We want a brick-built battle rover for our online shop: a palm-sized, radio-controlled toy with wheels to drive it and a running track on its nose to catch the opponent. Kids of eight and up build it from bags of pieces, with no tools, then fight a friend's on a table or hard floor. Plan on 20,000 sets a year. It sells at about 70 euros, so it has to leave the works for around 20.

Built, keep it inside 145 mm long, 130 wide and 95 high, wires and all, and under 250 g. I want 0.2 m/s or better, and 0.4 hours of play at 3.7 V and about 2 W. It charges from the micro USB leads we already stock. Everything must fit standard bricks: 8 mm pitch, studs 4.8 across and 1.7 high, bricks 9.6 and plates 3.2 high, side holes 4.9 across and 5.6 above the base, cross axles 4.8 over 1.8 mm arms. Owners rebuild these things, so the motors and battery have to work in other models too, and pass power when they're simply set side by side on the grid.

Returns are what kill us. A jammed wheel or track mustn't burn anything out, and off must mean off even on charge. It has to survive a 1 m parcel drop and a 0.75 m fall off a table. It must pass EN 71 and ASTM F963, with nothing dangerous that a child can get at. The maker is a toy moulder with a small electronics bench. They have no two-material presses, and won't run a mould with more than four slides.

# The design

**What the rover has to withstand**

I plan on 235 g, so a weight of 2.31 N. Three cases size the parts:
- Turning on the spot, with the tyres slipping. One side carries 1.15 N on a radius of 15.2 mm. At a friction of 0.7 that takes 0.7 × 1.15 × 15.2 = 12 N mm.
- A jammed wheel or track, which can see the motor's full stall torque.
- A fall onto one wheel.

**1. Power comes in four cubes on one footprint**

A single powered chassis would have fewer pieces, but could not be rebuilt into other models. I use a battery cube and three motor cubes, alike but for the way their lead jacks face, each 4 × 4 studs and two bricks high. An N20 gear motor (12 × 10 × 24 mm) on its board reaches 17.4 mm, inside the 19.2. A 25 mm gear motor would not fit, and three at roughly 90 g each would break the mass limit. One set of moulds for all three motor cubes, and a common motor with only its shaft cut to order, also serve the cost aim.

Magnets draw facing cubes together. The corner contacts stand 0.2 mm proud on cubes 0.2 mm apart, so each springs back 0.1 mm.

**2. The cubes fill the box**

- The two drive motors stand one behind the other, one shaft pointing left and one right. The width over the gears is 84 mm. Side by side, they would make it 116 mm, and guards that reach 17 mm past the gears on each side would break the 130.
- Stacking them would add 19.2 mm to a height of 84 mm and break the 95.
- The battery cube sits on top. Behind the others, it would take the length from 128 to 160 mm.

**3. Both wheels on a side are driven**

The nose motor, track, blades, skids and guards come to about 65 g, some 60 mm ahead of the middle. They move the balance point about 17 mm forward (65 × 60 / 235), just past the front axle at 16 mm. The front tyres therefore carry nearly all the weight. The left motor stands over its rear wheel, so its drive must reach the front one too.

The wheels stand 32 mm apart, which leaves 1.6 mm between tyres.
- Two 24-tooth gears in direct mesh would need a spacing of 24 mm, and the tyres would collide.
- An 8-tooth idler in line would fit, but its 5.3 mm root circle leaves 0.2 mm of wall round a 4.9 mm cross hole.
- A 16-tooth idler a brick and a plate higher stands 20.5 mm from both axles. I take that one.

A layer of plates under each drive motor puts its 24-tooth gear 24.16 mm from the wheel's gear. The drive is 1:1. The motor gives 20 N mm rated against the 12 needed, which leaves room for losses in the gears and dry bearings.

**4. Two balls carry the nose**

With the balance point past the front axle, the rover would tip onto its nose. Two 10.2 mm balls under the nose wall touch the floor level with the tyres and let the nose slide sideways in a turn. Their hangers stand only 1.6 mm off the floor, and the wheel gears 2.2 mm, so this is a rover for tables and hard floors.

**5. The nose track needs teeth**

A TPE belt runs round four hubs, the lowest on the front motor. It covers heights from about 11 to 68 mm and runs at 0.14 m/s (160 rpm on 17.2 mm).

A smooth belt would be simpler. I estimate 0.4 N of tension and 11 N mm to turn the loop. The belt wraps the drive hub by 76 degrees. At a friction of 0.6 it would pass about 0.3 N, or 3 N mm, and would not run. So the belt has 18 inner lugs and each hub six teeth.

The lugs stand 8.5 mm apart against the teeth's 9.5, so that lugs on the stretched, pulling run still drop in. The price is that a lug sometimes rides over a tooth on an idle hub; if the track runs badly for it, the idle hubs must lose their teeth. At rated torque about (20 − 11) / 11.1 = 0.8 N is left at the treads; whether that catches an opponent is to be tested. A blocked belt should slip at about that torque, which protects the wall behind it.

**6. A jam must be harmless**

Stalled, a motor gives 80 N mm.
- **Gear tooth:** 80 / 12 = 6.7 N on a 3.5 mm face, about 6 MPa.
- **Idler axle:** the two meshes together load it with up to 13 N. Shared between the inner and outer gear rows, that bends it with 188 N mm at the bearing's mouth, or 25 MPa. If backlash left it all to the outer row, it would be 41 MPa. In one direction of drive this load points up, and may lift the idler's tower off its studs before the motor is cut off.
- **Motor coupler:** the two flats bear with 6 × 80 / (3.05 × 2.24²) = 31 MPa, a little more once the lead-ins are taken off.

Acetal yields at about 65 MPa, so it takes all three. Each motor board also has a resettable fuse. It holds the rated 0.22 A, and trips at 0.5 A against a stall of about 0.6 A through the fuse. With the cell down to 3.0 V that falls to 0.5 A and may not trip it, so a fuse that trips sooner must be found.

**7. Plain holes are the bearings**

Axles of acetal, and of steel at the wheels, run dry in holes in ABS bricks. Ball bearings would not fit the brick system or the price. Each cross axle is 4.8 mm across, the standard size: at 4.7 it might sit loose in other makers' gears. That leaves it 0.1 mm of play in a 4.9 mm hole. Its stop sinks in the counterbore.

The wheels overhang the outer bearing by 14 mm. A 10 g landing on one wheel bends its axle with 23 × 14 = 320 N mm, about 43 MPa. A 0.75 m fall onto a hard floor stops in far less than the 75 mm that 10 g allows, so an acetal axle might bend or break: it yields at about 65 MPa, or 15 g. The wheel axles are therefore of hardened stainless steel, which yields at about 1000 MPa, or 230 g, at about 3.5 g more each; drop tests must show whether they also need a bearing outside the wheel. The track hubs' acetal axles overhang 8.3 mm and yield at about 15 × 14 / 8.3 = 25 g, so they need steel or a shield too.

**8. Nothing dangerous may be reached**

Magnets and cell are closed in by an ultrasonic weld round each cube. It stops short at the contact corners, where turret and board shut the magnets in; the safety tests must cover these. Screws would cost labour and could be undone. The nose's teeth end in domes 4.2 mm across, as pointed tips of 0.6 mm could hurt an eye.

**9. Power, leads and the switch**

The cell is a 200 mAh pouch, 27 × 15.5 × 6.5 mm. The cover's walls and columns and the plug sockets hem it in. A taller cube would take a larger cell, but the battery's posts would no longer match the motors' in other builds.

Six single wires, two to each motor, plug in at both ends. They leave the battery cube at its top front edge and must be laid clear of the gears. In its middle position the switch cuts the motor bridges' logic supply, which keeps the motors off, also with the charger plugged in.

**Making**

- **Bricks, plates, beams, blades, wheels, hubs:** moulded ABS. Faces that grip studs have 0.01 mm of interference a side and are tooled to 0.005. Side holes need slides. The track hub needs four, the limit.
- **Gears, pins, couplers and all axles but the wheels':** moulded acetal, for sliding and springing. **Wheel axles:** stainless steel, moulded from powder, sintered and hardened by a supplier.
- **Tyres and track:** moulded TPE, stretched on. With no two-material press, the tyres are moulded apart from their wheels. The track is moulded to its run round the hubs.
- **Cube bases and motor hoods:** clear PC. The bases weld to the ABS shells.
- **Boards:** FR4, with posts and contacts soldered on.
- **Posts:** headed brass. **Contacts:** stamped phosphor bronze. Both are nickel plated.
- **Bought:** gear motors, cell, magnets, USB socket, switch, connectors, light pipes.

**Assembly and service**

1. At the works: solder posts and contacts to the boards, fit motors or cell, and weld the cubes shut.
2. The owner presses the rails, with their wheel axles, onto the floor plate, then adds deck, idler tower and motor cubes.
3. Lead pins go into the motor cubes, then gears and wheels go on from the inside out.
4. Skids follow, then the pinned nose frame with blades and guards.
5. The wall and hubs go on, and the track is stretched over them from the front.
6. Two holed bricks with their side beams go on, then the battery cube, and the leads are plugged in.

Everything outside the cubes comes apart by hand. A failed cube is replaced whole.

**Check against the brief**

- **Size:** met. 128 long, 118 wide with the guards swung to their widest, 84 high over the leads, against 145, 130 and 95.
- **Mass under 250 g:** 235 g estimated; to be weighed.
- **Speed 0.2 m/s:** to be tested. 160 rpm gives 0.25 m/s. If that is the no-load speed, slipping tyres (12 of 80 N mm) bring it to 0.22, before losses in gears and bearings.
- **0.4 hours at 3.7 V and 2 W:** narrowly missed. 0.74 Wh / 2 W = 0.37 hours. The cell must give 0.4 × 2 / 3.7 = 0.216 Ah, so 240 mAh with a tenth in hand for ageing, in the same pouch size; whether one that feeds three stalled motors can be bought has to be found out.
- **Micro USB:** the socket is fitted, but sits 1.1 mm behind the cover's face; that the stocked leads seat fully is to be tested.
- **Radio control:** not shown. The radio module and a hand control aren't in the model yet, and must be chosen.
- **Standard bricks:** met in size for studs, heights, side holes and cross axles. The grip is to be tested, and whether the axles turn freely with 0.1 mm of play. The motor's shaft misses: it stands 12.4 mm above the cube's base, a side hole on two plates 12.0. It must come down 0.4 mm, and the drive's mesh, then 23.8 mm, be worked out again.
- **Power between cubes side by side:** only with their post sides facing, where both pairs of contacts meet; to be tested. The two sides next to that one miss what you asked; on the fourth, the motor's shaft or the switch's button keeps a neighbour off. Is one side enough, or should we work out contacts at all four corners?
- **Jams:** the highest stress, 41 MPa, is under acetal's 65; a fuse that trips sooner must be found, and its trip time and the studs' hold on the idler tower tested.
- **Off on charge:** provided for in the circuit; to be tested.
- **Parcel drop and table fall:** both are to be tested, the fall with the steel wheel axles. The set travels as loose pieces. In a fall, studs may let go first, but the wheel axles, the track hubs' axles and the single-row nose wall, which may need a second row, are the weak spots.
- **EN 71 and ASTM F963:** to be tested, above all the welds, the contact corners, the open gears and the nose's teeth.
- **Tool-free build:** no step needs a tool, but gears and wheels take about 30 N to push onto their axles; whether eight-year-olds manage that is to be tested.
- **No two-material parts, four slides at most:** met.
- **Cost:** not costed; parts, moulds and labour must be priced at 20,000 sets a year against the 20 euros. The shared motor cube moulds, common motors and plain bearings serve it.

The model that follows still has the 200 mAh cell, motor shafts 0.4 mm too high, acetal axles at the track hubs, and contacts at two corners of each cube. Before we release it for moulds, the shafts must come down, the radio module must be chosen and the 240 mAh cell must be found, as a larger pouch would change the battery cover, and we need your answer on the contacts, as more of them would change the cubes.

design.py (build123d, millimetres) builds the pieces and their assembly, and ends with product, the parts list, where each made piece names the folder of its shop programs. Part 1 of 2:

FILE: design.py
"""Brick-built battle rover: one radio battery cube, three motor cubes, four geared wheels and a running nose track."""

import math

from build123d import *

# The rover drives toward -x; its left side is -y. x = 0 lies under the middle of the battery cube.

# ---- The brick system: every stud, hole and axle mates with standard 8 mm building bricks ----
PITCH = 8
PLATE = 3.2
BRICK = 3 * PLATE
GAP = 0.1  # each side face stands back from the grid
STUD_D, STUD_H, STUD_BORE, STUD_EDGE = 4.8, 1.7, 3, 0.2
STUD_GRIP = 0.01  # interference a side: a stud holds with a few newtons; these faces are tooled to 0.005, as on all such bricks
GRIP = 0.04  # interference a side on the narrow beads of cross holes, and on crush ribs
ROOF, INSIDE_R, ROOT_R = 1.1, 0.3, 0.4
SEAT = PLATE - ROOF  # straight height of the faces that grip a stud
DRAFT = 0.5
SLOPE = math.tan(math.radians(DRAFT))
SHUT_OFF = 4  # degrees of lean on an edge along which the mould's halves shut on each other
SHUT_SLOPE = math.tan(math.radians(SHUT_OFF))
UNIT = PITCH - 2 * GAP
TUBE_D = PITCH * math.sqrt(2) - STUD_D + 2 * STUD_GRIP
TUBE_BORE = 4.6
UNDER_PIN_D = PITCH - STUD_D + 2 * STUD_GRIP
HOLE_D, HOLE_Z, SINK_D, SINK_H = 4.9, 5.6, 6.2, 0.8
SLEEVE_D = 6.8  # wall round a side hole
AXLE_D = 4.8  # the system's size: it runs in a side hole with 0.05 a side
PIN_D = HOLE_D - 2 * GAP
AXLE_ARM, LEAD_IN = 1.8, 0.3
AXLE_L, SHORT_AXLE_L = 5 * PITCH, 2 * PITCH
BEAD_LAND, BEAD_RAMP, BLIND_BEAD_L = 1.4, 0.6, 1.7  # a cross hole goes on with about 30 N
COLLAR_D, COLLAR_H = 5.9, 0.7
PIN_BORE, PIN_SLOT_W, PIN_SLOT_L = 3, 1.4, 6.9
PIN_LIP_D, PIN_LIP_W, PIN_LIP_H, PIN_LIP_BACK = 5.5, 2.4, 0.7, 0.2  # stands 0.3 over the hole, and catches 0.1 with the leg on its ribs
PIN_RIB_D, PIN_RIB_FLATS, PIN_RIB_FROM, PIN_RIB_L = 5.1, 3.9, 4.4, 2.6  # friction ribs: each leg springs on them with 6 N, and the pin turns with 0.01 N m
RAIL_STUDS, HOLED_STUDS, IDLER_STUDS = 10, 4, 2
BEAM_W, BEAM_RING_D = 7.6, 7.6  # 0.2 over the system's beams, so that the wall beside a counterbore fills
BEAM_POCKET_W, BEAM_POCKET_H = 5.4, 2.4

# ---- Gears, module 1 ----
PRESSURE_ANGLE, THINNING, DEDENDUM, GEAR_FACE, GEAR_HUB = 20, 0.1, 1.35, 3.5, 7.7
BIG_TEETH, BIG_TIP_R, BIG_RIM_R, BIG_WEB, BIG_TUBE_D, BIG_HUB_D = 24, 13, 9.7, 1.5, 6.6, 6.8
BIG_SLOT_L, BIG_SLOT_W = 12.4, 1.1  # lets the cross hole spring
SMALL_TEETH, SMALL_TIP_R, SMALL_SHIFT, SMALL_HUB_ARM = 16, 9.3, 0.35, 3.6
SMALL_WINDOW_R, SMALL_WINDOW_L, SMALL_WINDOW_W = 4.5, 4.6, 3
GUARD_TEETH, GUARD_TIP_R, GUARD_TIP_W, GUARD_HEEL_R, GUARD_FACE_R, GUARD_RIM_R = 36, 19, 3, 16, 15.4, 14.2
GUARD_CROWN_R, GUARD_FLANK_W, GUARD_LAND = 4.5, 1.3, 0.6  # the bevel teeth on both faces are crowned, and thinner than the spur teeth between them
GUARD_WEB, GUARD_LEDGE, GUARD_RIB = 2.6, 1.6, 1.2  # the web is a ledge round each of four windows
GUARD_BAR_W, GUARD_POINT, GUARD_POINT_R = 7.6, 12.2, 6.5  # the bar through the cross holes ends in a pointed arch
GUARD_CORE_W, GUARD_CORE_L, GUARD_CHANNEL_W, GUARD_CHANNEL_L = 3.7, 6.4, 1, 12  # a channel on each side follows the middle hole's wall
GUARD_SLIT_L, GUARD_SLIT_W = 6.6, 1.1  # lets a cross hole spring
GUARD_DROP = 40.5  # the guard is set this far below level, against the short beam's end

# ---- Wheels and track ----
TYRE_D, TYRE_W, TYRE_WALL, TYRE_SHOULDER_W, TYRE_SHOULDER_H = 30.4, 13.6, 2, 3, 1.4
TYRE_STRETCH = 0.15  # a side, of the beads on the rim
TREADS, TREAD_GAP, TREAD_DEPTH = 16, 2.6, 1.2
RIM_D, RIM_WALL, RIM_RIDGE, WHEEL_HUB_L, WHEEL_HUB_D, WHEEL_WEB = 20.8, 1.15, 0.8, 10.5, 7, 1.6
HUB_D, HUB_L, HUB_WALL, HUB_CUP, HUB_WELL_D, HUB_WELL = 17.2, 14, 1, 4, 7.4, 6.6
HUB_BOSS = 0.6  # stands behind the rim and takes the end thrust, so that the rim clears the wall on a cocked axle
HUB_MIDDLE = (HUB_BOSS + HUB_L) / 2
HUB_GROOVE_W, HUB_GROOVE_R, HUB_DIMPLE_R, HUB_DIMPLE_D, HUB_DIMPLE_H = 3.4, 6.2, 5.6, 1.3, 0.5
HUB_TEETH, HUB_TIP_R, HUB_TIP_W, HUB_ROOT_W = 6, 8.2, 2.6, 3.2
HUB_CORE_R, HUB_CORE = 5.1, 6.4
BAND, CLEATS, CLEAT_H, CLEAT_GAP, CLEAT_TOP_W, CLEAT_FOOT_W = 0.9, 20, 1.6, 2.7, 7.4, 12
TRACK_W = 13.2
TRACK_STRETCH = 0.45  # a side, of the band on the hubs' rims: it is short enough to stay taut once the axles' play is taken up
LUGS, LUG_FOOT_L, LUG_TIP_L, LUG_W, LUG_H = 18, 3, 1, 3, 2.3  # slim, and closer than the hubs' teeth, so that those of the stretched, pulling run still drop between them
BALL_D, BALL_FLAT = 10.2, 3.9
HANGER_W = 7

# ---- Nose trim ----
BLADE_ROOT, BLADE_L, BLADE_HOLES = 2 * PITCH, 6 * PITCH, (1, 2, 3)
BLADE_WALL = 1.5
FANG_D, FANG_TIP_D, FANG_TALL, FANG_SHORT, FANG_CORE_D = 5.5, 4.2, 7.8, 6.1, 2.6

# ---- The cubes; a motor's shaft leaves toward +x, the metal posts stand at -x ----
CUBE_W, CUBE_H, CUBE_R, CUBE_WALL = 4 * PITCH - 2 * GAP, 2 * BRICK, UNIT / 2, 1.5
CORNER = 1.5 * PITCH
POST_SPOTS = [(-CORNER, CORNER), (-CORNER, -CORNER)]
PEG_SPOTS = [(CORNER, CORNER), (CORNER, -CORNER)]
BASE_RIB_W, BASE_RIB_H = 0.7, 0.3
DIRECTOR_W, DIRECTOR_H = 0.6, 0.4  # energy director of the ultrasonic weld
LIP_W, LIP_H, FLASH_W = 1, 0.6, 0.3  # the lip stands so far inside the shell, and traps the weld's flash
SHELF = 2 * PLATE  # the boards' underside
TURRET_D, MAGNET_D, MAGNET_H = 6.6, 4, 3  # north is up at a cube's +y corner and down at the other, so that facing cubes attract
MAGNET_Z = SHELF - MAGNET_H - 3 * GAP
PEG_BOSS_D, PEG_CORE_D, PEG_D, PEG_TOP, PEG_GRIP = 4.4, 2, 3.2, 10.2, 0.03
BOARD_W, BOARD_T = 28.4, 1
BOARD_TOP = SHELF + BOARD_T
FEET = BOARD_TOP + GAP / 2  # the shells' columns end here, so that the welding horn doesn't load the board
WINDOW_FROM = 9.6  # the shells are open from here to the corner, over the corner contacts
COLUMN_D, COLUMN_FOOT_D, SOCKET_TOP = 7.5, 9, 4 * PLATE
FRAME_TOP, RAMP_L, RAMP_H = 9.2, 4, 2.4
POST_D, POST_FOOT_H, POST_COLLAR_H = 5.2, 5.9, 1.4
SOCKET_BORE = POST_D + GAP  # the shell goes over the soldered posts
POST_SPIGOT_D, POST_SPIGOT_L = 1.9, BOARD_T
POST_H = CUBE_H - BOARD_TOP  # from the board to the shoulder under its stud
JACK_Z, JACK_D, JACK_DEPTH, JACK_POINT, JACK_TURN = 8.1, 1, 3.6, 118, 10  # the blind hole for a lead's pin, in the motor cubes' posts only
CONTACT_R, CONTACT_T, CONTACT_H, CONTACT_PROUD = 3.8, 0.2, 3, 0.2  # two cubes side by side on the grid press each band back by 0.1
CONTACT_LEG, TAG_AT, TAG_W, TAG_H = 4.2, 3.4, 0.9, BOARD_T + GAP
POST_HOLE_D, TAG_HOLE_D, WIRE_HOLE_D, SWITCH_PEG_D = 2, 1.2, 0.8, 0.9
MOTOR_W, MOTOR_H, MOTOR_L, GEARBOX_L, CAP_L = 12, 10, 24, 9, 1.6  # N20 gear motor
MOTOR_FACE = MOTOR_L / 2
SHAFT_Z = BOARD_TOP + MOTOR_H / 2  # the motor's mesh stands 0.16 wide; the rover's weight lifts the wheel's gear 0.14 in its play
SHAFT_D, SHAFT_FLATS, SHAFT_L, MOTOR_TAG_X = 3, 2, 3.25, 3.6  # stalled, the two flats bear on the coupler with 32 MPa, half of what it yields at
COUPLER_D, COUPLER_FROM, COUPLER_BORE_L, SHAFT_GRIP = 6.2, 0.2, 3.1, 0.025
FLANGE_D, FLANGE_T, COUPLER_PLAY = 7.6, 0.8, 0.2
HOOD_WALL, HOOD_PLAY, HOOD_TAIL_TOP, HOOD_TAIL_GAP, HOOD_FOOT_L = 1.2, 0.15, 13, 9.6, 12
HOOD_PEG_D, HOOD_HOLE_D, HOOD_HEAD_D, HOOD_HEAD_H, HOOD_PEG_X, HOOD_PEG_Y = 1.9, 2, 3.2, 1, 4, 10
HOOD_NOSE, HOOD_RELIEF = 15.6, 0.8  # the nose is the coupler's outer bearing; the tail stands clear of the contacts' solder
HOOD_PEGS = [(x, y) for x in (-HOOD_PEG_X, HOOD_PEG_X) for y in (-HOOD_PEG_Y, HOOD_PEG_Y)]
COVER_ROOF, NOTCH_R, NOTCH_EDGE_R = 1.2, 3.2, 1
COVER_COLUMN_D = 5.4
PLUG_X, PLUG_PITCH, PLUG_L, PLUG_W, PLUG_H, PLUG_KEY, PLUG_PLAY = -10.8, 4.4, 5, 2.5, 6.9, 1, 0.3
PLUG_SPOTS = [(PLUG_X, y) for y in (PLUG_PITCH, 0, -PLUG_PITCH)]
WAY_PITCH, WAY_PIN, WAY_DEPTH, WAY_HOLE_D, SOCKET_H = 2.54, 0.64, 5, 1, 8.5  # 2.54 mm pin socket
USB_X, USB_W, USB_H, USB_L, USB_BEVEL, USB_RECESS = -2, 7.4, 2.5, 5, 1.1, 1.1  # micro USB B
USB_Y, PORT_W = USB_RECESS - CUBE_W / 2, USB_W + 4 * GAP
LAMP_X, LAMP_D, LAMP_Z = 6.3, 2.2, BOARD_TOP + 1.7
SWITCH_L, SWITCH_W, SWITCH_H, KNOB, SWITCH_THROW = 9.7, 2.6, 1.4, 1.4, 1.5
SWITCH_X = BOARD_W / 2 - KNOB - SWITCH_W / 2  # the knob ends at the board's edge
LINK_LAMP_Y = -7.8
SOUND_Y, SOUND_PITCH, SOUND_L, SOUND_W = 7.6, 2.4, 2.6, 1  # two slots for the sounder, below the cell
SLIDER_L, SLIDER_H, SLIDER_T, SLIDER_LIFT = 10, 3.8, 1.3, 0.3  # the flange that shuts the window from inside
BUTTON_W, BUTTON_H, BUTTON_PROUD, BUTTON_GROOVE = 3.2, 3, 2, 0.4
SLIDER_X, BUTTON_Z = SWITCH_X + SWITCH_W / 2 + 1.5 * GAP, BOARD_TOP + SLIDER_LIFT + BUTTON_H / 2
SWITCH_WINDOW_W, SWITCH_WINDOW_H = BUTTON_W + 2 * SWITCH_THROW + 4 * GAP, BUTTON_H + 2 * GAP
DISH_W, DISH_DEPTH = 1.2, 0.6  # the bevel round the switch's window
CELL_L, CELL_W, CELL_H, CELL_X, CELL_Y, TAPE_T = 25, 15.5, 6.5, 1.25, -1.4, 0.5  # the pouch at its largest
PAD_OVERHANG = 0.3  # the insulating sheet stands out past the pouch over the charge socket
PROTECTOR_L, PROTECTOR_W, PROTECTOR_H = 2, 13, 3.5  # the protection board, folded onto the pouch's tab end
WIRE_D, SLEEVE_L, LEAD_SLEEVE_D, ARCH_R = 1.3, 8, 2, (6.1, 4.1)
LEAD_PIN_D, LEAD_PIN_L, LEAD_BULGE_L, LEAD_SLIT_L, LEAD_SLIT_W = 1.09, 3.4, 1.2, 3.3, 0.2  # sprung open over the jack's size

# ---- Where things stand ----
WHEEL_X, WHEEL_Z = 2 * PITCH, TYRE_D / 2
RAIL_Z = WHEEL_Z - HOLE_Z
DECK_Z = RAIL_Z + BRICK
TOWER_Z = DECK_Z + PLATE
IDLER_Z = TOWER_Z + HOLE_Z
MOTOR_X, MOTOR_Z = 3 * PITCH, TOWER_Z + PLATE
RISER_Z = MOTOR_Z + CUBE_H
BATTERY_Z = RISER_Z + BRICK
INNER_GEAR_Y = 2.5 * PITCH
WHEEL_Y = INNER_GEAR_Y + (GEAR_HUB + WHEEL_HUB_L) / 2
OUTER_GEAR_Y = 2 * WHEEL_Y - INNER_GEAR_Y
NOSE_MOTOR_X = -7 * PITCH
NOSE_Z = RAIL_Z + CUBE_H
BEAM_Z = NOSE_Z + HOLE_Z
WALL_X = NOSE_MOTOR_X - CORNER
LONG_BEAM_X, SHORT_BEAM_X, NOSE_BRICK_X = (WALL_X + k * PITCH for k in (1, 2, 3))
WALL_Z = NOSE_Z + BRICK
WALL_TOP_Z = WALL_Z + BRICK + PLATE
HUB_X = WALL_X - PITCH / 2 - GAP
HUB_SPOTS = [(0, RAIL_Z + SHAFT_Z), (2 * PITCH, BEAM_Z), (0, WALL_TOP_Z + HOLE_Z), (-2 * PITCH, BEAM_Z)]  # y, z
TRACK_SPANS = [math.dist(a, b) for a, b in zip(HUB_SPOTS, HUB_SPOTS[1:] + HUB_SPOTS[:1])]
TRACK_PITCH_R = (HUB_D + BAND) / 2
TRACK_L = sum(TRACK_SPANS) + 2 * math.pi * TRACK_PITCH_R  # along the band's middle
GUARD_Y = 4 * PITCH
SKID_Z = BALL_D / 2  # the balls run on the floor, level with the tyres
SKID_Y = 2 * PITCH + COLLAR_H + GAP + BALL_FLAT

LOW = (Align.CENTER, Align.CENTER, Align.MIN)


# ---- Shared sketches and features ----
def spun(*points):
    """A solid of revolution about z from (radius, z) points."""
    with BuildPart() as solid:
        with BuildSketch(Plane.XZ):
            Polygon(*points, align=None)
        revolve(axis=Axis.Z)
    return solid.part


def drafted(length, width, z0, z1, radius=0):
    """A block that narrows upward by the draft."""
    with BuildPart() as solid:
        with BuildSketch(Plane.XY.offset(z0)):
            RectangleRounded(length, width, radius) if radius else Rectangle(length, width)
        extrude(amount=z1 - z0, taper=DRAFT)
    return solid.part


def taper_pin(d, z0, z1):
    """A round pin, d across at z0, that narrows toward z1 by the draft."""
    return spun((0, z0), (d / 2, z0), (d / 2 - SLOPE * abs(z1 - z0), z1), (0, z1))


def both_ways(sketch, height):
    """The sketch drawn out to both sides of its parting plane, with draft."""
    with BuildPart() as solid:
        extrude(sketch, amount=height / 2, taper=DRAFT)
        mirror(about=Plane.XY)
    return solid.part


def stud(hollow=False):
    r, bore = STUD_D / 2, STUD_BORE / 2 if hollow else 0
    return spun((bore, 0), (r, 0), (r, STUD_H - STUD_EDGE), (r - STUD_EDGE, STUD_H), (bore, STUD_H))


def grid(nx, ny, z=0):
    return [((i - (nx - 1) / 2) * PITCH, (j - (ny - 1) / 2) * PITCH, z) for i in range(nx) for j in range(ny)]


def clutch(height, tube):
    """The tube or pin between studs under a brick: straight where it grips, drafted above."""
    r, bore = (TUBE_D if tube else UNDER_PIN_D) / 2, TUBE_BORE / 2 * tube
    upper = [(r + 2 * SLOPE * (height - SEAT), height)] if height > SEAT else []
    return spun((bore, 0), (r - STUD_EDGE, 0), (r, STUD_EDGE), (r, SEAT), *upper, (bore - 2 * SLOPE * height * tube, height))


def underside(nx, ny, height, radius=2 * INSIDE_R, rib=0):
    """The room under a brick, whose walls, tubes and pins grip the studs below. With rib, the walls stand back so far and grip by ribs."""
    length, width = ((n - 1) * PITCH + STUD_D - 2 * STUD_GRIP + 2 * rib for n in (nx, ny))
    depth = max(round(height - ROOF, 3), SEAT)
    upper = drafted(length, width, SEAT, depth, radius) if depth > SEAT else None
    grip = clutch(depth, ny > 1)
    with BuildPart() as room:
        with BuildSketch():
            RectangleRounded(length, width, radius)
        extrude(amount=SEAT)
        if upper:
            add(upper)
        fillet(room.edges().group_by(Axis.Z)[-1], INSIDE_R)
        with Locations(*grid(nx - 1, max(ny - 1, 1))):
            add(grip, mode=Mode.SUBTRACT)
        if upper and ny > 1:
            fillet([edge for face in room.faces().group_by(Axis.Z)[-1] for edge in face.edges() if edge.is_closed], ROOT_R)
        if rib:
            with BuildSketch():
                with GridLocations(PITCH, width, nx, 2):
                    Rectangle(BASE_RIB_W, 2 * rib)
                with GridLocations(length, PITCH, 2, ny):
                    Rectangle(2 * rib, BASE_RIB_W)
            extrude(amount=depth, mode=Mode.SUBTRACT)
    return room.part


def pin_hole():
    """The standard pin hole along z, counterbored at both ends and drafted from its middle."""
    step, end = UNIT / 2 - SINK_H, UNIT / 2 + GAP
    half = [(HOLE_D / 2 + 1.5 * SLOPE * step, step), (SINK_D / 2, step), (SINK_D / 2 + 1.5 * SLOPE * SINK_H, end), (0, end)]
    return spun(*[(r, -z) for r, z in reversed(half)], (HOLE_D / 2, 0), *half)


def sleeve(top):
    """The wall round a side hole, carried up to the roof so that the core draws."""
    lean = 2 * SLOPE * (top - HOLE_Z)
    with BuildPart() as solid:
        with BuildSketch(Plane.XZ):
            with BuildLine():
                ThreePointArc((-SLEEVE_D / 2, HOLE_Z), (0, HOLE_Z - SLEEVE_D / 2), (SLEEVE_D / 2, HOLE_Z))
                Polyline((SLEEVE_D / 2, HOLE_Z), (SLEEVE_D / 2 + lean, top), (-SLEEVE_D / 2 - lean, top), (-SLEEVE_D / 2, HOLE_Z))
            make_face()
        extrude(amount=UNIT / 2 - SINK_H - GAP, both=True)
    return solid.part


def cross(arm=AXLE_ARM, across=AXLE_D):
    with BuildSketch() as section:
        Rectangle(2 * across, arm)
        Rectangle(arm, 2 * across)
        Circle(across / 2, mode=Mode.INTERSECT)
    return section.sketch


def cross_hole(z0, z1, seat=None, blind=False):
    """Keys on a cross axle, and grips its four tips by a narrow bead. It has a lead-in at each mouth, and draft beyond its seat (from, to)."""
    arm, across, r, (a, b) = AXLE_ARM + GAP, AXLE_D + GAP, AXLE_ARM * 0.75, seat or (z0, z1)
    section, crest = cross(arm, across), AXLE_D / 2 - GRIP
    low, high = (b - BLIND_BEAD_L, b) if blind else ((a + b - BEAD_LAND) / 2, (a + b + BEAD_LAND) / 2)
    bead = spun((crest, low), (across / 2 + GRIP, low - BEAD_RAMP), (across / 2 + GRIP, high + BEAD_RAMP), (crest, high))
    mouths = [(z0, 1, a - z0)] if blind else [(z0, 1, a - z0), (z1, -1, z1 - b)]
    tools = []
    for z, way, run in mouths:
        ease = 2 * SLOPE * run
        mouth = cross(arm + 2 * ease, across + 2 * ease)
        cone = spun((0, 0), (r + LEAD_IN, 0), (r - LEAD_IN, 2 * LEAD_IN), (0, 2 * LEAD_IN))
        with BuildPart() as entry:
            add(cone)
            if run:
                extrude(mouth, amount=run, taper=math.degrees(math.atan(2 * SLOPE)))
        tools.append(entry.part.moved(Pos(0, 0, z) * Rot(90 - 90 * way, 0, 0)))
    with BuildPart() as hole:
        extrude(section.moved(Pos(0, 0, a)), amount=b - a)
        add(bead, mode=Mode.SUBTRACT)
        add(tools)
    return hole.part


def cross_shank(x0, x1):
    """A cross axle along x with a lead-in at x1."""
    section, r = cross(), AXLE_D / 2 + GAP
    point = spun((r - GAP - 2 * LEAD_IN, x1), (r, x1 - GAP - 2 * LEAD_IN), (r, x1))
    with BuildPart() as shank:
        extrude(section.moved(Pos(0, 0, x0)), amount=x1 - x0)
        add(point, mode=Mode.SUBTRACT)
    return shank.part.rotate(Axis.Y, 90)


def friction_ribs():
    """Four ribs along z that press in a pin hole. They are the corners of a square, so that both mould halves draw off them."""
    r, crest, end = PIN_D / 2, PIN_RIB_D / 2, PIN_RIB_FROM + PIN_RIB_L
    ring = spun((r - GAP, PIN_RIB_FROM), (r, PIN_RIB_FROM), (crest, PIN_RIB_FROM + BEAD_RAMP), (crest, end - BEAD_RAMP), (r, end), (r - GAP, end))
    with BuildPart() as ribs:
        add(ring)
        Box(PIN_RIB_FLATS, PIN_RIB_FLATS, PITCH, align=LOW, mode=Mode.INTERSECT)
    return ribs.part


def snap_end(units, friction=True):
    """One side of a pin along +z, from its collar's middle to its split end. Each leg has a narrow barb, ramped both ways. Only the legs carry friction ribs: a long pin's closed middle is smooth."""
    end, r, lip = units * PITCH - GAP, PIN_D / 2, PIN_LIP_D / 2
    body = spun((PIN_BORE / 2 - SLOPE * end, 0), (COLLAR_D / 2, 0), (COLLAR_D / 2, COLLAR_H), (r, COLLAR_H), (r, end), (PIN_BORE / 2, end))
    crest, ribs = end - PIN_LIP_H + PIN_LIP_BACK, friction_ribs()
    ring = spun((r - GAP, end - PIN_LIP_H), (r, end - PIN_LIP_H), (lip, crest), (lip, crest + GAP / 2), (r, end), (r - GAP, end))
    with BuildPart() as barbs:
        add(ring)
        Box(PIN_LIP_W, 2 * lip + 1, 2 * end + 1, mode=Mode.INTERSECT)
    with BuildPart() as side:
        add(body)
        add(barbs.part)
        if friction:
            with Locations((0, 0, (units - 1) * PITCH)):
                add(ribs)
        with BuildSketch(Plane.YZ):
            with Locations((0, end)):
                SlotOverall(2 * PIN_SLOT_L, PIN_SLOT_W, rotation=90)
        extrude(amount=COLLAR_D, both=True, mode=Mode.SUBTRACT)
    return side.part


def polar(r, angle):
    return r * math.cos(angle), r * math.sin(angle)


def gear_outline(teeth, tip_r, shift=0, root_r=None):
    """Involute teeth of module 1, the first one on +x."""
    alpha = math.radians(PRESSURE_ANGLE)
    base_r, root_r = teeth / 2 * math.cos(alpha), root_r or teeth / 2 - DEDENDUM + shift
    involute = lambda a: math.tan(a) - a
    half = lambda r: (math.pi / 2 + 2 * shift * math.tan(alpha) - THINNING) / teeth + involute(alpha) - involute(math.acos(min(base_r / r, 1)))
    flank = (base_r, (base_r + tip_r) / 2, tip_r)
    with BuildSketch() as outline:
        with BuildLine():
            for k in range(teeth):
                mid, step = 2 * math.pi * k / teeth, 2 * math.pi / teeth
                for way in (-1, 1):
                    Line(polar(root_r, mid + way * half(base_r)), polar(base_r, mid + way * half(base_r)))
                    ThreePointArc(*(polar(r, mid + way * half(r)) for r in flank))
                Line(polar(tip_r, mid - half(tip_r)), polar(tip_r, mid + half(tip_r)))
                Line(polar(root_r, mid + half(base_r)), polar(root_r, mid + step - half(base_r)))
        make_face()
    return outline.sketch


# ---- Bricks and plates ----
def brick(nx, ny, height):
    body, room, knob = drafted(nx * PITCH - 2 * GAP, ny * PITCH - 2 * GAP, 0, height), underside(nx, ny, height), stud()
    with BuildPart() as piece:
        add(body)
        add(room, mode=Mode.SUBTRACT)
        with Locations(*grid(nx, ny, height)):
            add(knob)
    return piece.part


def holed_brick(n):
    body, room, knob = drafted(n * PITCH - 2 * GAP, UNIT, 0, BRICK), underside(n, 1, BRICK), stud(hollow=True)
    wall, hole = sleeve(BRICK - ROOF / 2), pin_hole()
    with BuildPart() as pockets:
        add(room)
        for spot in grid(n - 1, 1):
            with Locations(spot):
                add(wall, mode=Mode.SUBTRACT)
            fillet(pockets.edges(Select.NEW).filter_by(lambda edge: abs(edge.center().Y) > UNDER_PIN_D / 2 + GAP or edge.center().Z > HOLE_Z), ROOT_R)
    with BuildPart() as piece:
        add(body)
        add(pockets.part, mode=Mode.SUBTRACT)
        with Locations(*grid(n - 1, 1, HOLE_Z)):
            add(hole, rotation=(90, 0, 0), mode=Mode.SUBTRACT)
        with Locations(*grid(n, 1, BRICK)):
            add(knob)
    return piece.part


def make_floor_plate():
    return brick(12, 4, PLATE)


def make_deck_plate():
    return brick(8, 4, PLATE)


def make_wide_plate():
    return brick(4, 2, PLATE)


def make_narrow_plate():
    return brick(4, 1, PLATE)


def make_tower_brick():
    return brick(4, 2, BRICK)


def make_wall_brick():
    return brick(4, 1, BRICK)


def make_rail():
    return holed_brick(RAIL_STUDS)


def make_holed_brick():
    return holed_brick(HOLED_STUDS)


def make_idler_brick():
    return holed_brick(IDLER_STUDS)


def fang(height):
    """A tooth that ends in a dome, as a point could hurt an eye."""
    r, neck = FANG_TIP_D / 2, height - FANG_TIP_D / 2
    with BuildPart() as solid:
        with BuildSketch(Plane.XZ):
            with BuildLine():
                ThreePointArc((FANG_D / 2, 0), (r + (FANG_D / 2 - r) / 4, neck / 2), (r, neck))
                ThreePointArc((r, neck), (r * math.sqrt(0.5), neck + r * math.sqrt(0.5)), (0, height))
                Polyline((0, height), (0, 0), (FANG_D / 2, 0))
            make_face()
        revolve(axis=Axis.Z)
    return solid.part


def make_tooth_plate():
    """A 1 x 2 plate with a tall tooth at +x and a short one at -x."""
    body, room = drafted(2 * PITCH - 2 * GAP, UNIT, 0, PLATE), underside(2, 1, PLATE)
    teeth = [fang(FANG_SHORT), fang(FANG_TALL)]
    tops = [PLATE + height - FANG_TIP_D / 2 for height in (FANG_SHORT, FANG_TALL)]
    cores = [spun((0, SEAT), (FANG_CORE_D / 2, SEAT), (FANG_CORE_D / 4, top), (0, top)) for top in tops]
    with BuildPart() as piece:
        add(body)
        add(room, mode=Mode.SUBTRACT)
        for spot, tooth in zip(grid(2, 1, PLATE), teeth):
            with Locations(spot):
                add(tooth)
        for spot, core in zip(grid(2, 1), cores):
            with Locations(spot):
                add(core, mode=Mode.SUBTRACT)
    return piece.part


def make_blade():
    """A wing along +x: a 1 x 2 brick as its root, three pin holes, and a slope from a plate above the root to the level of its underside."""
    tip, peak = BLADE_L - GAP, BRICK + PLATE
    top = lambda x: peak * (tip - x) / (tip - BLADE_ROOT)
    lean = lambda h: SLOPE * h
    envelope = drafted(2 * BLADE_L + PITCH, UNIT, -PLATE, peak + PLATE)
    inner = drafted(2 * BLADE_L + PITCH, UNIT - 2 * BLADE_WALL, -PLATE, peak)
    root_room, knob, hole = underside(2, 1, BRICK), stud(hollow=True), pin_hole()
    wall, holes = sleeve(peak), [(k * PITCH, 0) for k in BLADE_HOLES]
    near, far = BLADE_ROOT + BLADE_WALL, tip - BLADE_WALL
    with BuildPart() as rooms:
        with BuildSketch(Plane.XZ):
            Polygon((near, -PLATE), (far, -PLATE), (far, top(far) - BLADE_WALL), (near + lean(peak), top(near) - BLADE_WALL), align=None)
        extrude(amount=UNIT, both=True)
        add(inner, mode=Mode.INTERSECT)
        with Locations((PITCH, 0)):
            add(root_room)
        with Locations(*holes):
            add(wall, mode=Mode.SUBTRACT)
    with BuildPart() as piece:
        with BuildSketch(Plane.XZ):
            Polygon((GAP, 0), (BLADE_ROOT, 0), (BLADE_ROOT + lean(PLATE), -PLATE), (tip, -PLATE), (tip - lean(PLATE), 0),
                    (BLADE_ROOT + lean(PLATE), peak), (BLADE_ROOT, BRICK), (GAP + lean(BRICK), BRICK), align=None)
        extrude(amount=UNIT, both=True)
        add(envelope, mode=Mode.INTERSECT)
        add(rooms.part, mode=Mode.SUBTRACT)
        with Locations(*[(x, y, HOLE_Z) for x, y in holes]):
            add(hole, rotation=(90, 0, 0), mode=Mode.SUBTRACT)
        with Locations((PITCH / 2, 0, BRICK), (1.5 * PITCH, 0, BRICK)):
            add(knob)
    return piece.part


def make_skid_hanger():
    """A stud with a pin hole slung under it; the hole lies along y on the origin."""
    top, knob, hole = RAIL_Z - SKID_Z, stud(), pin_hole()
    with BuildPart() as piece:
        with BuildSketch(Plane.XZ):
            with BuildLine():
                ThreePointArc((-UNIT / 2, 0), (0, -HANGER_W / 2), (UNIT / 2, 0))
                Polyline((UNIT / 2, 0), (UNIT / 2 - SLOPE * top, top), (SLOPE * top - UNIT / 2, top), (-UNIT / 2, 0))
            make_face()
        extrude(amount=UNIT / 2, both=True)
        add(hole, rotation=(90, 0, 0), mode=Mode.SUBTRACT)
        with Locations((0, 0, top)):
            add(knob)
    return piece.part


# ---- Beams, pins and axles ----
def beam(n):
    """A beam along x with n pin holes along z, and a pocket between each two on both faces."""
    with BuildSketch() as outline:
        SlotCenterToCenter((n - 1) * PITCH, BEAM_W)
    body, hole = both_ways(outline.sketch, UNIT), pin_hole()
    with BuildPart() as piece:
        add(body)
        with Locations(*grid(n, 1)):
            add(hole, mode=Mode.SUBTRACT)
        with BuildSketch(Plane.XY.offset(UNIT / 2), Plane.XY.offset(BEAM_POCKET_H - UNIT / 2)):
            Rectangle((n - 1) * PITCH, BEAM_POCKET_W)
            with Locations(*grid(n, 1)):
                Circle(BEAM_RING_D / 2, mode=Mode.SUBTRACT)
        extrude(amount=-BEAM_POCKET_H, mode=Mode.SUBTRACT)
    return piece.part


def make_side_beam():
    return beam(3)


def make_short_beam():
    return beam(5)


def make_long_beam():
    return beam(9)


def pin(units):
    """A friction pin along x: one unit toward -x of its collar, and so many toward +x."""
    short, long = snap_end(1), snap_end(units)
    with BuildPart() as piece:
        add(short, rotation=(0, -90, 0))
        add(long, rotation=(0, 90, 0))
    return piece.part


def make_pin():
    return pin(1)


def make_long_pin():
    return pin(2)


def make_axle_pin():
    """A smooth pin that turns in two skid hangers toward -x, and a cross axle toward +x."""
    end, shank = snap_end(2, friction=False), cross_shank(COLLAR_H, PITCH - GAP)
    with BuildPart() as piece:
        add(end, rotation=(0, -90, 0))
        Cylinder(COLLAR_D / 2, COLLAR_H, rotation=(0, 90, 0), align=LOW)
        add(shank)
    return piece.part


def stop_axle(length):
    """A cross axle along +x, with a stop that runs in a counterbore; a flat on the stop sinks the gate's scar."""
    shank = cross_shank(COLLAR_H, length)
    with BuildPart() as piece:
        Cylinder(COLLAR_D / 2, COLLAR_H, rotation=(0, 90, 0), align=LOW)
        split(bisect_by=Plane.XZ.offset(-AXLE_D / 2))
        add(shank)
    return piece.part


def make_axle():
    return stop_axle(AXLE_L)


def make_wheel_axle():
    """Of steel, as a fall onto one wheel could break an acetal axle."""
    return stop_axle(AXLE_L)


def make_short_axle():
    return stop_axle(SHORT_AXLE_L)


# ---- Gears, wheels and track ----
def make_big_gear():
    outline, hole = gear_outline(BIG_TEETH, BIG_TIP_R), cross_hole(-GEAR_HUB / 2, GEAR_HUB / 2)
    with BuildPart() as piece:
        extrude(outline, amount=GEAR_FACE / 2, both=True)
        Cylinder(BIG_RIM_R, GEAR_FACE, mode=Mode.SUBTRACT)
        Cylinder(BIG_RIM_R, BIG_WEB)
        with BuildSketch():
            Circle(BIG_HUB_D / 2)
            with GridLocations(PITCH, PITCH, 2, 2):
                Circle(BIG_TUBE_D / 2)
        extrude(amount=GEAR_HUB / 2, both=True)
        with GridLocations(PITCH, PITCH, 2, 2):
            Hole(HOLE_D / 2)
        add(hole, mode=Mode.SUBTRACT)
        with BuildSketch():
            SlotOverall(BIG_SLOT_L, BIG_SLOT_W, rotation=90)
        extrude(amount=GEAR_HUB, both=True, mode=Mode.SUBTRACT)
    return piece.part


def make_small_gear():
    outline, hole = gear_outline(SMALL_TEETH, SMALL_TIP_R, SMALL_SHIFT), cross_hole(-GEAR_HUB / 2, GEAR_HUB / 2)
    hub = cross(SMALL_HUB_ARM, BIG_HUB_D)
    with BuildPart() as piece:
        extrude(outline, amount=GEAR_FACE / 2, both=True)
        with BuildSketch():
            with PolarLocations(SMALL_WINDOW_R, 4, 45):
                SlotOverall(SMALL_WINDOW_L, SMALL_WINDOW_W, rotation=90)
        extrude(amount=GEAR_FACE, both=True, mode=Mode.SUBTRACT)
        extrude(hub, amount=GEAR_HUB / 2, both=True)
        add(hole, mode=Mode.SUBTRACT)
    return piece.part


def guard_spokes():
    """The guard gear's middle: a pointed bar along y and a round-ended one along x, each tied to the rim by ribs."""
    half, rib, wide = GUARD_BAR_W / 2, GUARD_RIB / 2, GUARD_CORE_W + 2 * GUARD_CHANNEL_W
    with BuildSketch() as channels:
        RectangleRounded(wide, GUARD_CHANNEL_L, LEAD_IN)
        RectangleRounded(GUARD_CORE_L + 2 * GUARD_CHANNEL_W, wide, 2 * GUARD_CHANNEL_W)
        Rectangle(GUARD_CORE_W, 2 * GUARD_CHANNEL_L, mode=Mode.SUBTRACT)
        RectangleRounded(GUARD_CORE_L, GUARD_CORE_W, GUARD_CHANNEL_W, mode=Mode.SUBTRACT)
    with BuildSketch() as spokes:
        with BuildLine():
            Line((half, 0), (half, PITCH - 1))
            RadiusArc((half, PITCH - 1), (rib, GUARD_POINT), -GUARD_POINT_R)
            Polyline((rib, GUARD_POINT), (rib, GUARD_RIM_R + LEAD_IN), (0, GUARD_RIM_R + LEAD_IN))
            mirror(about=Plane.YZ)
            mirror(about=Plane.XZ)
        make_face()
        SlotCenterToCenter(2 * PITCH, GUARD_BAR_W)
        fillet(spokes.vertices().filter_by(lambda v: math.isclose(abs(v.X), half) and math.isclose(abs(v.Y), half)), GUARD_CHANNEL_W)
        Rectangle(2 * (GUARD_RIM_R + LEAD_IN), GUARD_RIB)
        add(channels.sketch, mode=Mode.SUBTRACT)
    return spokes.sketch


def guard_windows():
    with BuildSketch() as windows:
        Circle(GUARD_RIM_R - GUARD_LEDGE)
        for turn in (0, 90):
            SlotCenterToCenter(2 * PITCH, GUARD_BAR_W + 2 * GUARD_LEDGE, rotation=turn, mode=Mode.SUBTRACT)
        fillet(windows.vertices().filter_by(lambda v: PITCH + GAP < max(abs(v.X), abs(v.Y)) or math.isclose(abs(v.X), abs(v.Y))), GUARD_LEDGE / 2)
    return windows.sketch


def guard_bevel_teeth():
    """The crowned bevel teeth of both faces."""
    face, flank, pitch_r = UNIT / 2, GUARD_FLANK_W / 2, GUARD_TEETH / 2
    side = [(GUARD_RIM_R + LEAD_IN, flank), (pitch_r, flank), (GUARD_TIP_R, GUARD_LAND / 2)]
    with BuildPart() as teeth:
        with BuildSketch(Plane.XZ):
            with BuildLine():
                Polyline((0, 0), (0, face), (GUARD_HEEL_R, face))
                RadiusArc((GUARD_HEEL_R, face), (GUARD_TIP_R - GAP, GUARD_TIP_W / 2), GUARD_CROWN_R)
                Polyline((GUARD_TIP_R - GAP, GUARD_TIP_W / 2), (GUARD_TIP_R - GAP, 0), (0, 0))
            make_face()
        revolve(axis=Axis.Z)
        with BuildSketch():
            with PolarLocations(0, GUARD_TEETH):
                Polygon(*[(r, -y) for r, y in side], *reversed(side), align=None)
        extrude(amount=UNIT, mode=Mode.INTERSECT)
        mirror(about=Plane.XY)
    return teeth.part


def make_guard_gear():
    """A double bevel gear with four open windows, pin holes on x and cross holes on y."""
    face, web, root_r = UNIT / 2, GUARD_WEB / 2, GUARD_TEETH / 2 - DEDENDUM
    half = [(0, web), (GUARD_RIM_R - GAP, web), (GUARD_RIM_R, face), (GUARD_FACE_R, face), (root_r, GUARD_TIP_W / 2)]
    rim, spokes, windows = spun(*half, *[(r, -z) for r, z in reversed(half)]), guard_spokes(), guard_windows()
    outline, bevel_teeth = gear_outline(GUARD_TEETH, GUARD_TIP_R, root_r=GUARD_FACE_R), guard_bevel_teeth()
    hole, grip = pin_hole(), cross_hole(-face, face)
    with BuildPart() as piece:
        extrude(outline, amount=GUARD_TIP_W / 2, both=True)
        Cylinder(GUARD_RIM_R + LEAD_IN, UNIT, mode=Mode.SUBTRACT)
        add(rim)
        add(bevel_teeth)
        extrude(spokes, amount=face, both=True)
        extrude(windows, amount=face, both=True, mode=Mode.SUBTRACT)
        with Locations((-PITCH, 0), (PITCH, 0)):
            add(hole, mode=Mode.SUBTRACT)
        with Locations(*grid(1, 3)):
            add(grip, mode=Mode.SUBTRACT)
        with BuildSketch():
            with Locations(*grid(1, 3)):
                SlotOverall(GUARD_SLIT_L, GUARD_SLIT_W, rotation=90)
        extrude(amount=UNIT, both=True, mode=Mode.SUBTRACT)
    return piece.part


def make_wheel():
    """A rim with a ridge between the tyre's beads; its hub is short, so that the gears on both sides nest in it"""
    r, side, web, ridge, hub = RIM_D / 2, TYRE_W / 2, WHEEL_WEB / 2, TYRE_W / 2 - TYRE_WALL, WHEEL_HUB_D / 2
    half = [(0, WHEEL_HUB_L / 2), (hub, WHEEL_HUB_L / 2), (hub + GAP, web), (r - RIM_WALL - GAP, web), (r - RIM_WALL, side),
            (r - STUD_EDGE, side), (r, side - STUD_EDGE), (r, ridge), (r + RIM_RIDGE - GAP, ridge - LEAD_IN)]
    body = spun(*half, (r + RIM_RIDGE, 0), *[(x, -z) for x, z in reversed(half)])
    hole = cross_hole(-WHEEL_HUB_L / 2, WHEEL_HUB_L / 2, (-SEAT, SEAT))
    with BuildPart() as piece:
        add(body)
        fillet(piece.edges().filter_by(lambda edge: edge.is_closed and math.isclose(abs(edge.center().Z), web)), WHEEL_WEB / 2)
        add(hole, mode=Mode.SUBTRACT)
    return piece.part


def make_tyre():
    """A hollow tyre with two staggered rows of blocks."""
    r, side, bead = TYRE_D / 2, TYRE_W / 2, RIM_D / 2 - TYRE_STRETCH
    crown = r - TREAD_DEPTH - TYRE_WALL
    half = [(crown, side - TYRE_WALL - 2 * LEAD_IN), (crown - 2 * LEAD_IN, side - TYRE_WALL), (bead, side - TYRE_WALL), (bead, side),
            (r - TYRE_SHOULDER_H - LEAD_IN * 2, side), (r - TYRE_SHOULDER_H, side - LEAD_IN), (r, side - TYRE_SHOULDER_W)]
    body = spun(*half, *[(x, -z) for x, z in reversed(half)])
    with BuildPart() as piece:
        add(body)
        for way, start in ((1, 0), (-1, 180 / TREADS)):
            with BuildSketch():
                with PolarLocations(r, TREADS, start):
                    Rectangle(2 * TREAD_DEPTH, TREAD_GAP)
            extrude(amount=way * TYRE_W, mode=Mode.SUBTRACT)
    return piece.part


def make_track_hub():
    """A cupped roller from its boss (z = 0) to its front, with a six-toothed sprocket in the groove that takes the track's lugs."""
    r, inner, back, floor, well = HUB_D / 2, HUB_D / 2 - HUB_WALL, HUB_BOSS + HUB_CUP, HUB_L - HUB_CUP, HUB_L - HUB_WELL
    body = spun((0, 0), (WHEEL_HUB_D / 2, 0), (WHEEL_HUB_D / 2 + GAP, HUB_CORE), (HUB_CORE_R - GAP, HUB_CORE), (HUB_CORE_R, back),
                (inner - GAP, back), (inner, HUB_BOSS), (r, HUB_BOSS), (r, HUB_L),
                (inner, HUB_L), (inner - GAP, floor), (HUB_WELL_D / 2, floor), (HUB_WELL_D / 2 - GAP, well), (0, well))
    hole, root = cross_hole(0, well, (SINK_H, well - SINK_H)), HUB_GROOVE_R - 1
    with BuildPart() as piece:
        add(body)
        with BuildSketch(Plane.XY.offset(HUB_MIDDLE)):
            Circle(HUB_D)
            Circle(HUB_GROOVE_R, mode=Mode.SUBTRACT)
            with PolarLocations(0, HUB_TEETH):
                Polygon((root, -HUB_ROOT_W / 2), (HUB_TIP_R - LEAD_IN, -HUB_TIP_W / 2), (HUB_TIP_R, LEAD_IN - HUB_TIP_W / 2),
                        (HUB_TIP_R, HUB_TIP_W / 2 - LEAD_IN), (HUB_TIP_R - LEAD_IN, HUB_TIP_W / 2), (root, HUB_ROOT_W / 2), align=None, mode=Mode.SUBTRACT)
        extrude(amount=HUB_GROOVE_W / 2, both=True, mode=Mode.SUBTRACT)
        with BuildSketch(Plane.XY.offset(floor)):
            with PolarLocations(HUB_DIMPLE_R, HUB_TEETH):
                Circle(HUB_DIMPLE_D / 2)
        extrude(amount=-HUB_DIMPLE_H, mode=Mode.SUBTRACT)
        add(hole, mode=Mode.SUBTRACT)
    return piece.part


def track_loop(out):
    """The loop round the four hubs, so far outside the band's inner face."""
    with BuildSketch() as loop:
        Polygon(*HUB_SPOTS, align=None)
        offset(amount=HUB_D / 2 - TRACK_STRETCH + out)
    return loop.sketch


def make_track():
    """An endless band of 60 Shore A, with cleats outside and drive lugs inside."""
    # It is moulded to its run round the hubs, not as a round ring
    inside, middle, band, cleats = (track_loop(out) for out in (0, BAND / 2, BAND, BAND + CLEAT_H))
    ramp, path = (CLEAT_FOOT_W - CLEAT_TOP_W) / 2, middle.face().outer_wire()
    lowest = path.param_at_point((0, middle.bounding_box().min.Y, 0))

    def stations(count, start):
        """Places on the band's middle, with y pointing inward."""
        shares = [(lowest + (k + start) / count) % 1 for k in range(count)]
        way = math.copysign(1, path.tangent_at(lowest).X)
        return [Location(path.position_at(t), math.degrees(math.atan2(way * path.tangent_at(t).Y, way * path.tangent_at(t).X))) for t in shares]

    with BuildPart() as piece:
        extrude(cleats, amount=CLEAT_TOP_W / 2)
        extrude(cleats.moved(Pos(0, 0, CLEAT_TOP_W / 2)), amount=ramp, taper=math.degrees(math.atan((CLEAT_H - GAP) / ramp)))
        mirror(about=Plane.XY)
        with Locations(*stations(CLEATS, 0.5)):
            Box(CLEAT_GAP, 3 * (BAND + CLEAT_H), TRACK_W, mode=Mode.SUBTRACT)
        extrude(band, amount=TRACK_W / 2, both=True)
        extrude(inside, amount=TRACK_W, both=True, mode=Mode.SUBTRACT)
        with BuildSketch():
            with Locations(*stations(LUGS, 0)):
                Polygon((-LUG_FOOT_L / 2, 0), (LUG_FOOT_L / 2, 0), (LUG_FOOT_L / 2, BAND / 2), (LUG_TIP_L / 2, BAND / 2 + LUG_H),
                        (-LUG_TIP_L / 2, BAND / 2 + LUG_H), (-LUG_FOOT_L / 2, BAND / 2), align=None)
        extrude(amount=LUG_W / 2, both=True)
    return piece.part


def make_ball():
    """A skid ball with a blind cross hole that opens toward -z."""
    bottom = PITCH - COLLAR_H - GAP - BALL_FLAT
    hole = cross_hole(-BALL_FLAT, bottom, (bottom - SEAT - LEAD_IN, bottom), blind=True)
    with BuildPart() as piece:
        Sphere(BALL_D / 2)
        split(bisect_by=Plane.XY.offset(-BALL_FLAT))
        add(hole, mode=Mode.SUBTRACT)
    return piece.part


# ---- The cubes' shells ----
def seam_ridge(inset, foot, tip, height):
    """A ridge on the base, its middle so far inside the cube's outline; it stops short of the corner contacts."""
    across, r, lean = CUBE_W - 2 * inset, CUBE_R - inset, math.degrees(math.atan((foot - tip) / 2 / height))
    with BuildPart() as ridge:
        with BuildSketch(Plane.XY.offset(PLATE)):
            RectangleRounded(across + foot, across + foot, r + foot / 2)
        extrude(amount=height, taper=lean)
        with BuildSketch(Plane.XY.offset(PLATE)):
            RectangleRounded(across - foot, across - foot, r - foot / 2)
        extrude(amount=height, taper=-lean, mode=Mode.SUBTRACT)
        with Locations(*[(x, y, PLATE) for x, y in POST_SPOTS]):
            Box(COLUMN_FOOT_D, COLUMN_FOOT_D, PLATE, mode=Mode.SUBTRACT)
    return ridge.part


def cube_base(seam):
    """A clear 4 x 4 plate, with two magnet turrets and two pegs that carry the board and the shell, and a ridge along the weld."""
    body, room = drafted(CUBE_W, CUBE_W, 0, PLATE, CUBE_R), underside(4, 4, PLATE, STUD_D / 2 - STUD_GRIP + BASE_RIB_H, BASE_RIB_H)
    lip = seam_ridge(CUBE_WALL + FLASH_W + LIP_W / 2, LIP_W, LIP_W - GAP, LIP_H)
    turret, r = taper_pin(TURRET_D, PLATE, SHELF), MAGNET_D / 2 + GAP
    pocket = spun((0, MAGNET_Z), (r, MAGNET_Z), (r + GAP / 2, SHELF), (0, SHELF))
    peg = spun((0, PLATE), (PEG_BOSS_D / 2, PLATE), (PEG_BOSS_D / 2 - SLOPE * PLATE, SHELF), (PEG_D / 2 + SLOPE, SHELF), (PEG_D / 2, BOARD_TOP),
               (PEG_D / 2, PEG_TOP - LEAD_IN), (PEG_D / 2 - LEAD_IN, PEG_TOP), (0, PEG_TOP))
    core = taper_pin(PEG_CORE_D, SEAT - INSIDE_R, SHELF - ROOF)
    with BuildPart() as piece:
        add(body)
        add(room, mode=Mode.SUBTRACT)
        add([lip, seam])
        with Locations(*POST_SPOTS):
            add(turret)
            add(pocket, mode=Mode.SUBTRACT)
        with Locations(*PEG_SPOTS):
            add(peg)
            add(core, mode=Mode.SUBTRACT)
    return piece.part


def moulded_cube_base():
    """The base before welding: its energy director holds the shell off by the travel of the weld."""
    return cube_base(seam_ridge(CUBE_WALL / 2, DIRECTOR_W, GAP / 2, DIRECTOR_H))


def make_cube_base():
    """The base as welded: the director's melt has run into the trap between the shell and the lip."""
    return cube_base(seam_ridge(CUBE_WALL + FLASH_W, 2 * FLASH_W, 2 * FLASH_W - GAP / 2, DIRECTOR_W * DIRECTOR_H / 2 / FLASH_W))


def socket_bore():
    """Guides a post, which comes from below with its board."""
    r, mouth = SOCKET_BORE / 2, SOCKET_BORE / 2 + LEAD_IN + GAP / 2
    return spun((0, SHELF - GAP), (mouth + SLOPE, SHELF - GAP), (mouth, FEET), (r + GAP / 2, FEET + LEAD_IN), (r, SOCKET_TOP), (0, SOCKET_TOP))


def peg_hole(z0, z1):
    """Grips a peg of the base, and cores the column above it."""
    r = PEG_D / 2 - PEG_GRIP
    return spun((0, z0), (r + LEAD_IN, z0), (r, z0 + LEAD_IN), (r, PEG_TOP), (r - SLOPE * (z1 - PEG_TOP), z1), (0, z1))


def corner_window(side):
    """Opens a shell's corner over the corner contact."""
    with BuildPart() as window:
        with BuildSketch(Plane.XY.offset(PLATE)):
            with Locations((-WINDOW_FROM - PITCH / 2, side * (WINDOW_FROM + PITCH / 2))):
                Rectangle(PITCH, PITCH)
            with Locations((-CORNER, side * CORNER)):
                Circle(CUBE_R + GAP)
        extrude(amount=SHELF - PLATE, taper=DRAFT)
    return window.part

def make_motor_frame():
    """A low wall with two studded columns beside the gearbox and two sockets round the metal posts."""
    room_w, ramp_top = CUBE_W - 2 * CUBE_WALL, FRAME_TOP + RAMP_H
    body = drafted(CUBE_W, CUBE_W, PLATE, ramp_top, CUBE_R)
    lower = drafted(room_w, room_w, PLATE, FEET, CUBE_R - CUBE_WALL)
    upper = drafted(room_w, room_w, -ramp_top, -FEET, CUBE_R - CUBE_WALL)
    column, socket = taper_pin(COLUMN_D, FEET, CUBE_H), taper_pin(COLUMN_D, FEET, SOCKET_TOP)
    bore, hole, knob = socket_bore(), peg_hole(FEET, CUBE_H - ROOF), stud()
    windows = [corner_window(side) for side in (1, -1)]
    ramp_from = CORNER - COLUMN_D / 2 + 1
    foot = spun((0, FEET), (COLUMN_FOOT_D / 2, FEET), (COLUMN_FOOT_D / 2 - GAP, FRAME_TOP - LEAD_IN), (COLUMN_FOOT_D / 2 - GAP - LEAD_IN, FRAME_TOP), (0, FRAME_TOP))
    with BuildPart() as feet:
        with Locations(*PEG_SPOTS):
            add(foot)
        Box(CUBE_W - CUBE_WALL, CUBE_W - CUBE_WALL, 2 * CUBE_H, mode=Mode.INTERSECT)
        add(body, mode=Mode.INTERSECT)
    with BuildPart() as piece:
        add(body)
        add(lower, mode=Mode.SUBTRACT)
        add(upper, rotation=(180, 0, 0), mode=Mode.SUBTRACT)
        with BuildSketch(Plane.XZ):
            Polygon((-ramp_from, ramp_top), (RAMP_L - ramp_from, FRAME_TOP), (CUBE_W, FRAME_TOP), (CUBE_W, ramp_top), align=None)
        extrude(amount=CUBE_W, both=True, mode=Mode.SUBTRACT)
        with BuildSketch(Plane.YZ):
            Polygon((-ramp_from, ramp_top), (RAMP_L - ramp_from, FRAME_TOP), (ramp_from - RAMP_L, FRAME_TOP), (ramp_from, ramp_top), align=None)
        extrude(amount=-CUBE_W, mode=Mode.SUBTRACT)
        with Locations((CUBE_W / 2, 0, FEET)):
            Box(PITCH, 2 * ramp_from, PITCH, align=LOW, mode=Mode.SUBTRACT)
        add(windows, mode=Mode.SUBTRACT)
        with Locations(*POST_SPOTS):
            add(socket)
            add(bore, mode=Mode.SUBTRACT)
        add(feet.part)
        with Locations(*PEG_SPOTS):
            add(column)
            add(hole, mode=Mode.SUBTRACT)
        with Locations(*[(x, y, CUBE_H) for x, y in PEG_SPOTS]):
            add(knob)
    return piece.part


def hood_arch(r):
    """An opening in the hood's front, of radius r about the shaft's axis."""
    with BuildSketch(Plane.YZ.offset(MOTOR_FACE)) as arch:
        with BuildLine():
            ThreePointArc((-r, SHAFT_Z), (0, SHAFT_Z + r), (r, SHAFT_Z))
            Polyline((r, SHAFT_Z), (r + GAP, BOARD_TOP - 1), (-r - GAP, BOARD_TOP - 1), (-r, SHAFT_Z))
        make_face()
    return arch.sketch


def motor_hood(peg):
    """A clear cradle that holds the gear motor down on its board by four pegs; the brush cap stays in the open."""
    length, width, roof = MOTOR_L + 2 * HOOD_PLAY, MOTOR_W + 2 * HOOD_PLAY, BOARD_TOP + MOTOR_H + GAP / 2
    body = drafted(length + 2 * HOOD_WALL, width + 2 * HOOD_WALL, BOARD_TOP, roof + HOOD_WALL)
    room, arch, recess = drafted(length, width, BOARD_TOP, roof), hood_arch(COUPLER_D / 2 + GAP), hood_arch(FLANGE_D / 2 + COUPLER_PLAY)
    recess_l = COUPLER_FROM + FLANGE_T + COUPLER_PLAY
    keeper = drafted(2 * HOOD_WALL, FLANGE_D + 2 * (COUPLER_PLAY + HOOD_WALL), BOARD_TOP, roof)  # stops the coupler's flange
    nose = drafted(2 * (HOOD_NOSE - MOTOR_FACE), COUPLER_D + 2 * (COUPLER_PLAY + HOOD_WALL), BOARD_TOP, SHAFT_Z + COUPLER_D / 2 + GAP + HOOD_WALL)
    with BuildPart() as piece:
        add(body)
        with BuildSketch(Plane.XY.offset(BOARD_TOP)):
            RectangleRounded(HOOD_FOOT_L, 2 * (HOOD_PEG_Y + HOOD_HOLE_D), 1)
        extrude(amount=HOOD_WALL)
        with Locations((MOTOR_FACE + recess_l, 0)):
            add(keeper)
        with Locations((MOTOR_FACE, 0)):
            add(nose)
        add(room, mode=Mode.SUBTRACT)
        extrude(recess, amount=recess_l, mode=Mode.SUBTRACT)
        extrude(arch, amount=PITCH, mode=Mode.SUBTRACT)
        with BuildSketch(Plane.XZ):
            Polygon((-CUBE_W, HOOD_TAIL_TOP), (CAP_L - MOTOR_FACE, HOOD_TAIL_TOP), (CAP_L - MOTOR_FACE + SHUT_SLOPE * (CUBE_H - HOOD_TAIL_TOP), CUBE_H), (-CUBE_W, CUBE_H), align=None)
            Polygon((HOOD_NOSE, BOARD_TOP), (CUBE_W, BOARD_TOP), (CUBE_W, CUBE_H), (HOOD_NOSE - SHUT_SLOPE * (CUBE_H - BOARD_TOP), CUBE_H), align=None)
        extrude(amount=CUBE_W, both=True, mode=Mode.SUBTRACT)
        with BuildSketch(Plane.YZ.offset(-MOTOR_FACE + 1)):
            with Locations((0, BOARD_TOP)):
                Trapezoid(HOOD_TAIL_GAP, HOOD_TAIL_TOP - BOARD_TOP, 90 - SHUT_OFF, align=(Align.CENTER, Align.MIN))
        extrude(amount=-PITCH, mode=Mode.SUBTRACT)
        with Locations((CAP_L - MOTOR_FACE, 0, BOARD_TOP)):
            Box(PITCH, CUBE_W, 2 * HOOD_RELIEF, align=(Align.MAX, Align.CENTER, Align.CENTER), mode=Mode.SUBTRACT)
        with Locations(*HOOD_PEGS):
            add(peg)
    return piece.part


def make_motor_hood():
    """The hood with its pegs heat-staked under the board."""
    r, head, tip = HOOD_PEG_D / 2, HOOD_HEAD_D / 2, SHELF - HOOD_HEAD_H
    return motor_hood(spun((0, tip), (head, tip), (head, SHELF), (r, SHELF), (r, BOARD_TOP), (0, BOARD_TOP)))


def shaft_section(grip=0):
    """The motor's shaft across its two flats, less grip a side."""
    with BuildSketch(Plane.YZ) as section:
        Circle(SHAFT_D / 2 - grip)
        Rectangle(SHAFT_D + 1, SHAFT_FLATS - 2 * grip, mode=Mode.INTERSECT)
    return section.sketch


def make_coupler():
    """Pressed on the motor's shaft (x = 0 is its mouth), it ends in a cross axle."""
    hub_l = 2 * PITCH + GAP - MOTOR_FACE - COUPLER_FROM
    shank, bore = cross_shank(hub_l, hub_l + UNIT + GAP), shaft_section(SHAFT_GRIP)
    with BuildPart() as piece:
        Cylinder(COUPLER_D / 2, hub_l, rotation=(0, 90, 0), align=LOW)
        Cylinder(FLANGE_D / 2, FLANGE_T, rotation=(0, 90, 0), align=LOW)
        add(shank)
        extrude(bore, amount=COUPLER_BORE_L, mode=Mode.SUBTRACT)
        chamfer(piece.faces().sort_by(Axis.X)[0].inner_wires()[0].edges(), STUD_EDGE)
    return piece.part


def usb_section(width, height):
    """The outline of a micro USB B shell, bevelled at its lower corners."""
    with BuildSketch() as section:
        Rectangle(width, height)
        chamfer(section.vertices().group_by(Axis.Y)[0], USB_BEVEL)
        fillet(section.vertices(), LEAD_IN)
    return section.sketch


def cover_ports():
    """The cover's side openings as sketches: charge port and charge lamp on the -y side, switch, link lamp and sound slots at the back."""
    inner, port = CUBE_W / 2 - CUBE_WALL - 2 * LEAD_IN, usb_section(PORT_W, USB_H + 4 * GAP)
    with BuildSketch(Plane.XZ.offset(inner)) as side:
        with Locations((USB_X, BOARD_TOP + USB_H / 2)):
            add(port)
        with Locations((LAMP_X, LAMP_Z)):
            Circle(LAMP_D / 2)
    with BuildSketch(Plane.YZ.offset(inner)) as back:
        with Locations((0, BUTTON_Z)):
            RectangleRounded(SWITCH_WINDOW_W, SWITCH_WINDOW_H, LEAD_IN)
        with Locations((LINK_LAMP_Y, LAMP_Z)):
            Circle(LAMP_D / 2)
        with Locations((SOUND_Y, LAMP_Z)):
            with GridLocations(SOUND_PITCH, 0, 2, 1):
                SlotOverall(SOUND_L, SOUND_W, rotation=90)
    return side.sketch, back.sketch


def finger_dish():
    """The bevel round the switch's window."""
    with BuildPart() as dish:
        for x, rim in ((CUBE_W / 2 - DISH_DEPTH, 0), (CUBE_W / 2, DISH_W)):
            with BuildSketch(Plane.YZ.offset(x)):
                with Locations((0, BUTTON_Z)):
                    RectangleRounded(SWITCH_WINDOW_W + 2 * rim, SWITCH_WINDOW_H + 2 * rim, LEAD_IN + rim)
        loft()
    return dish.part
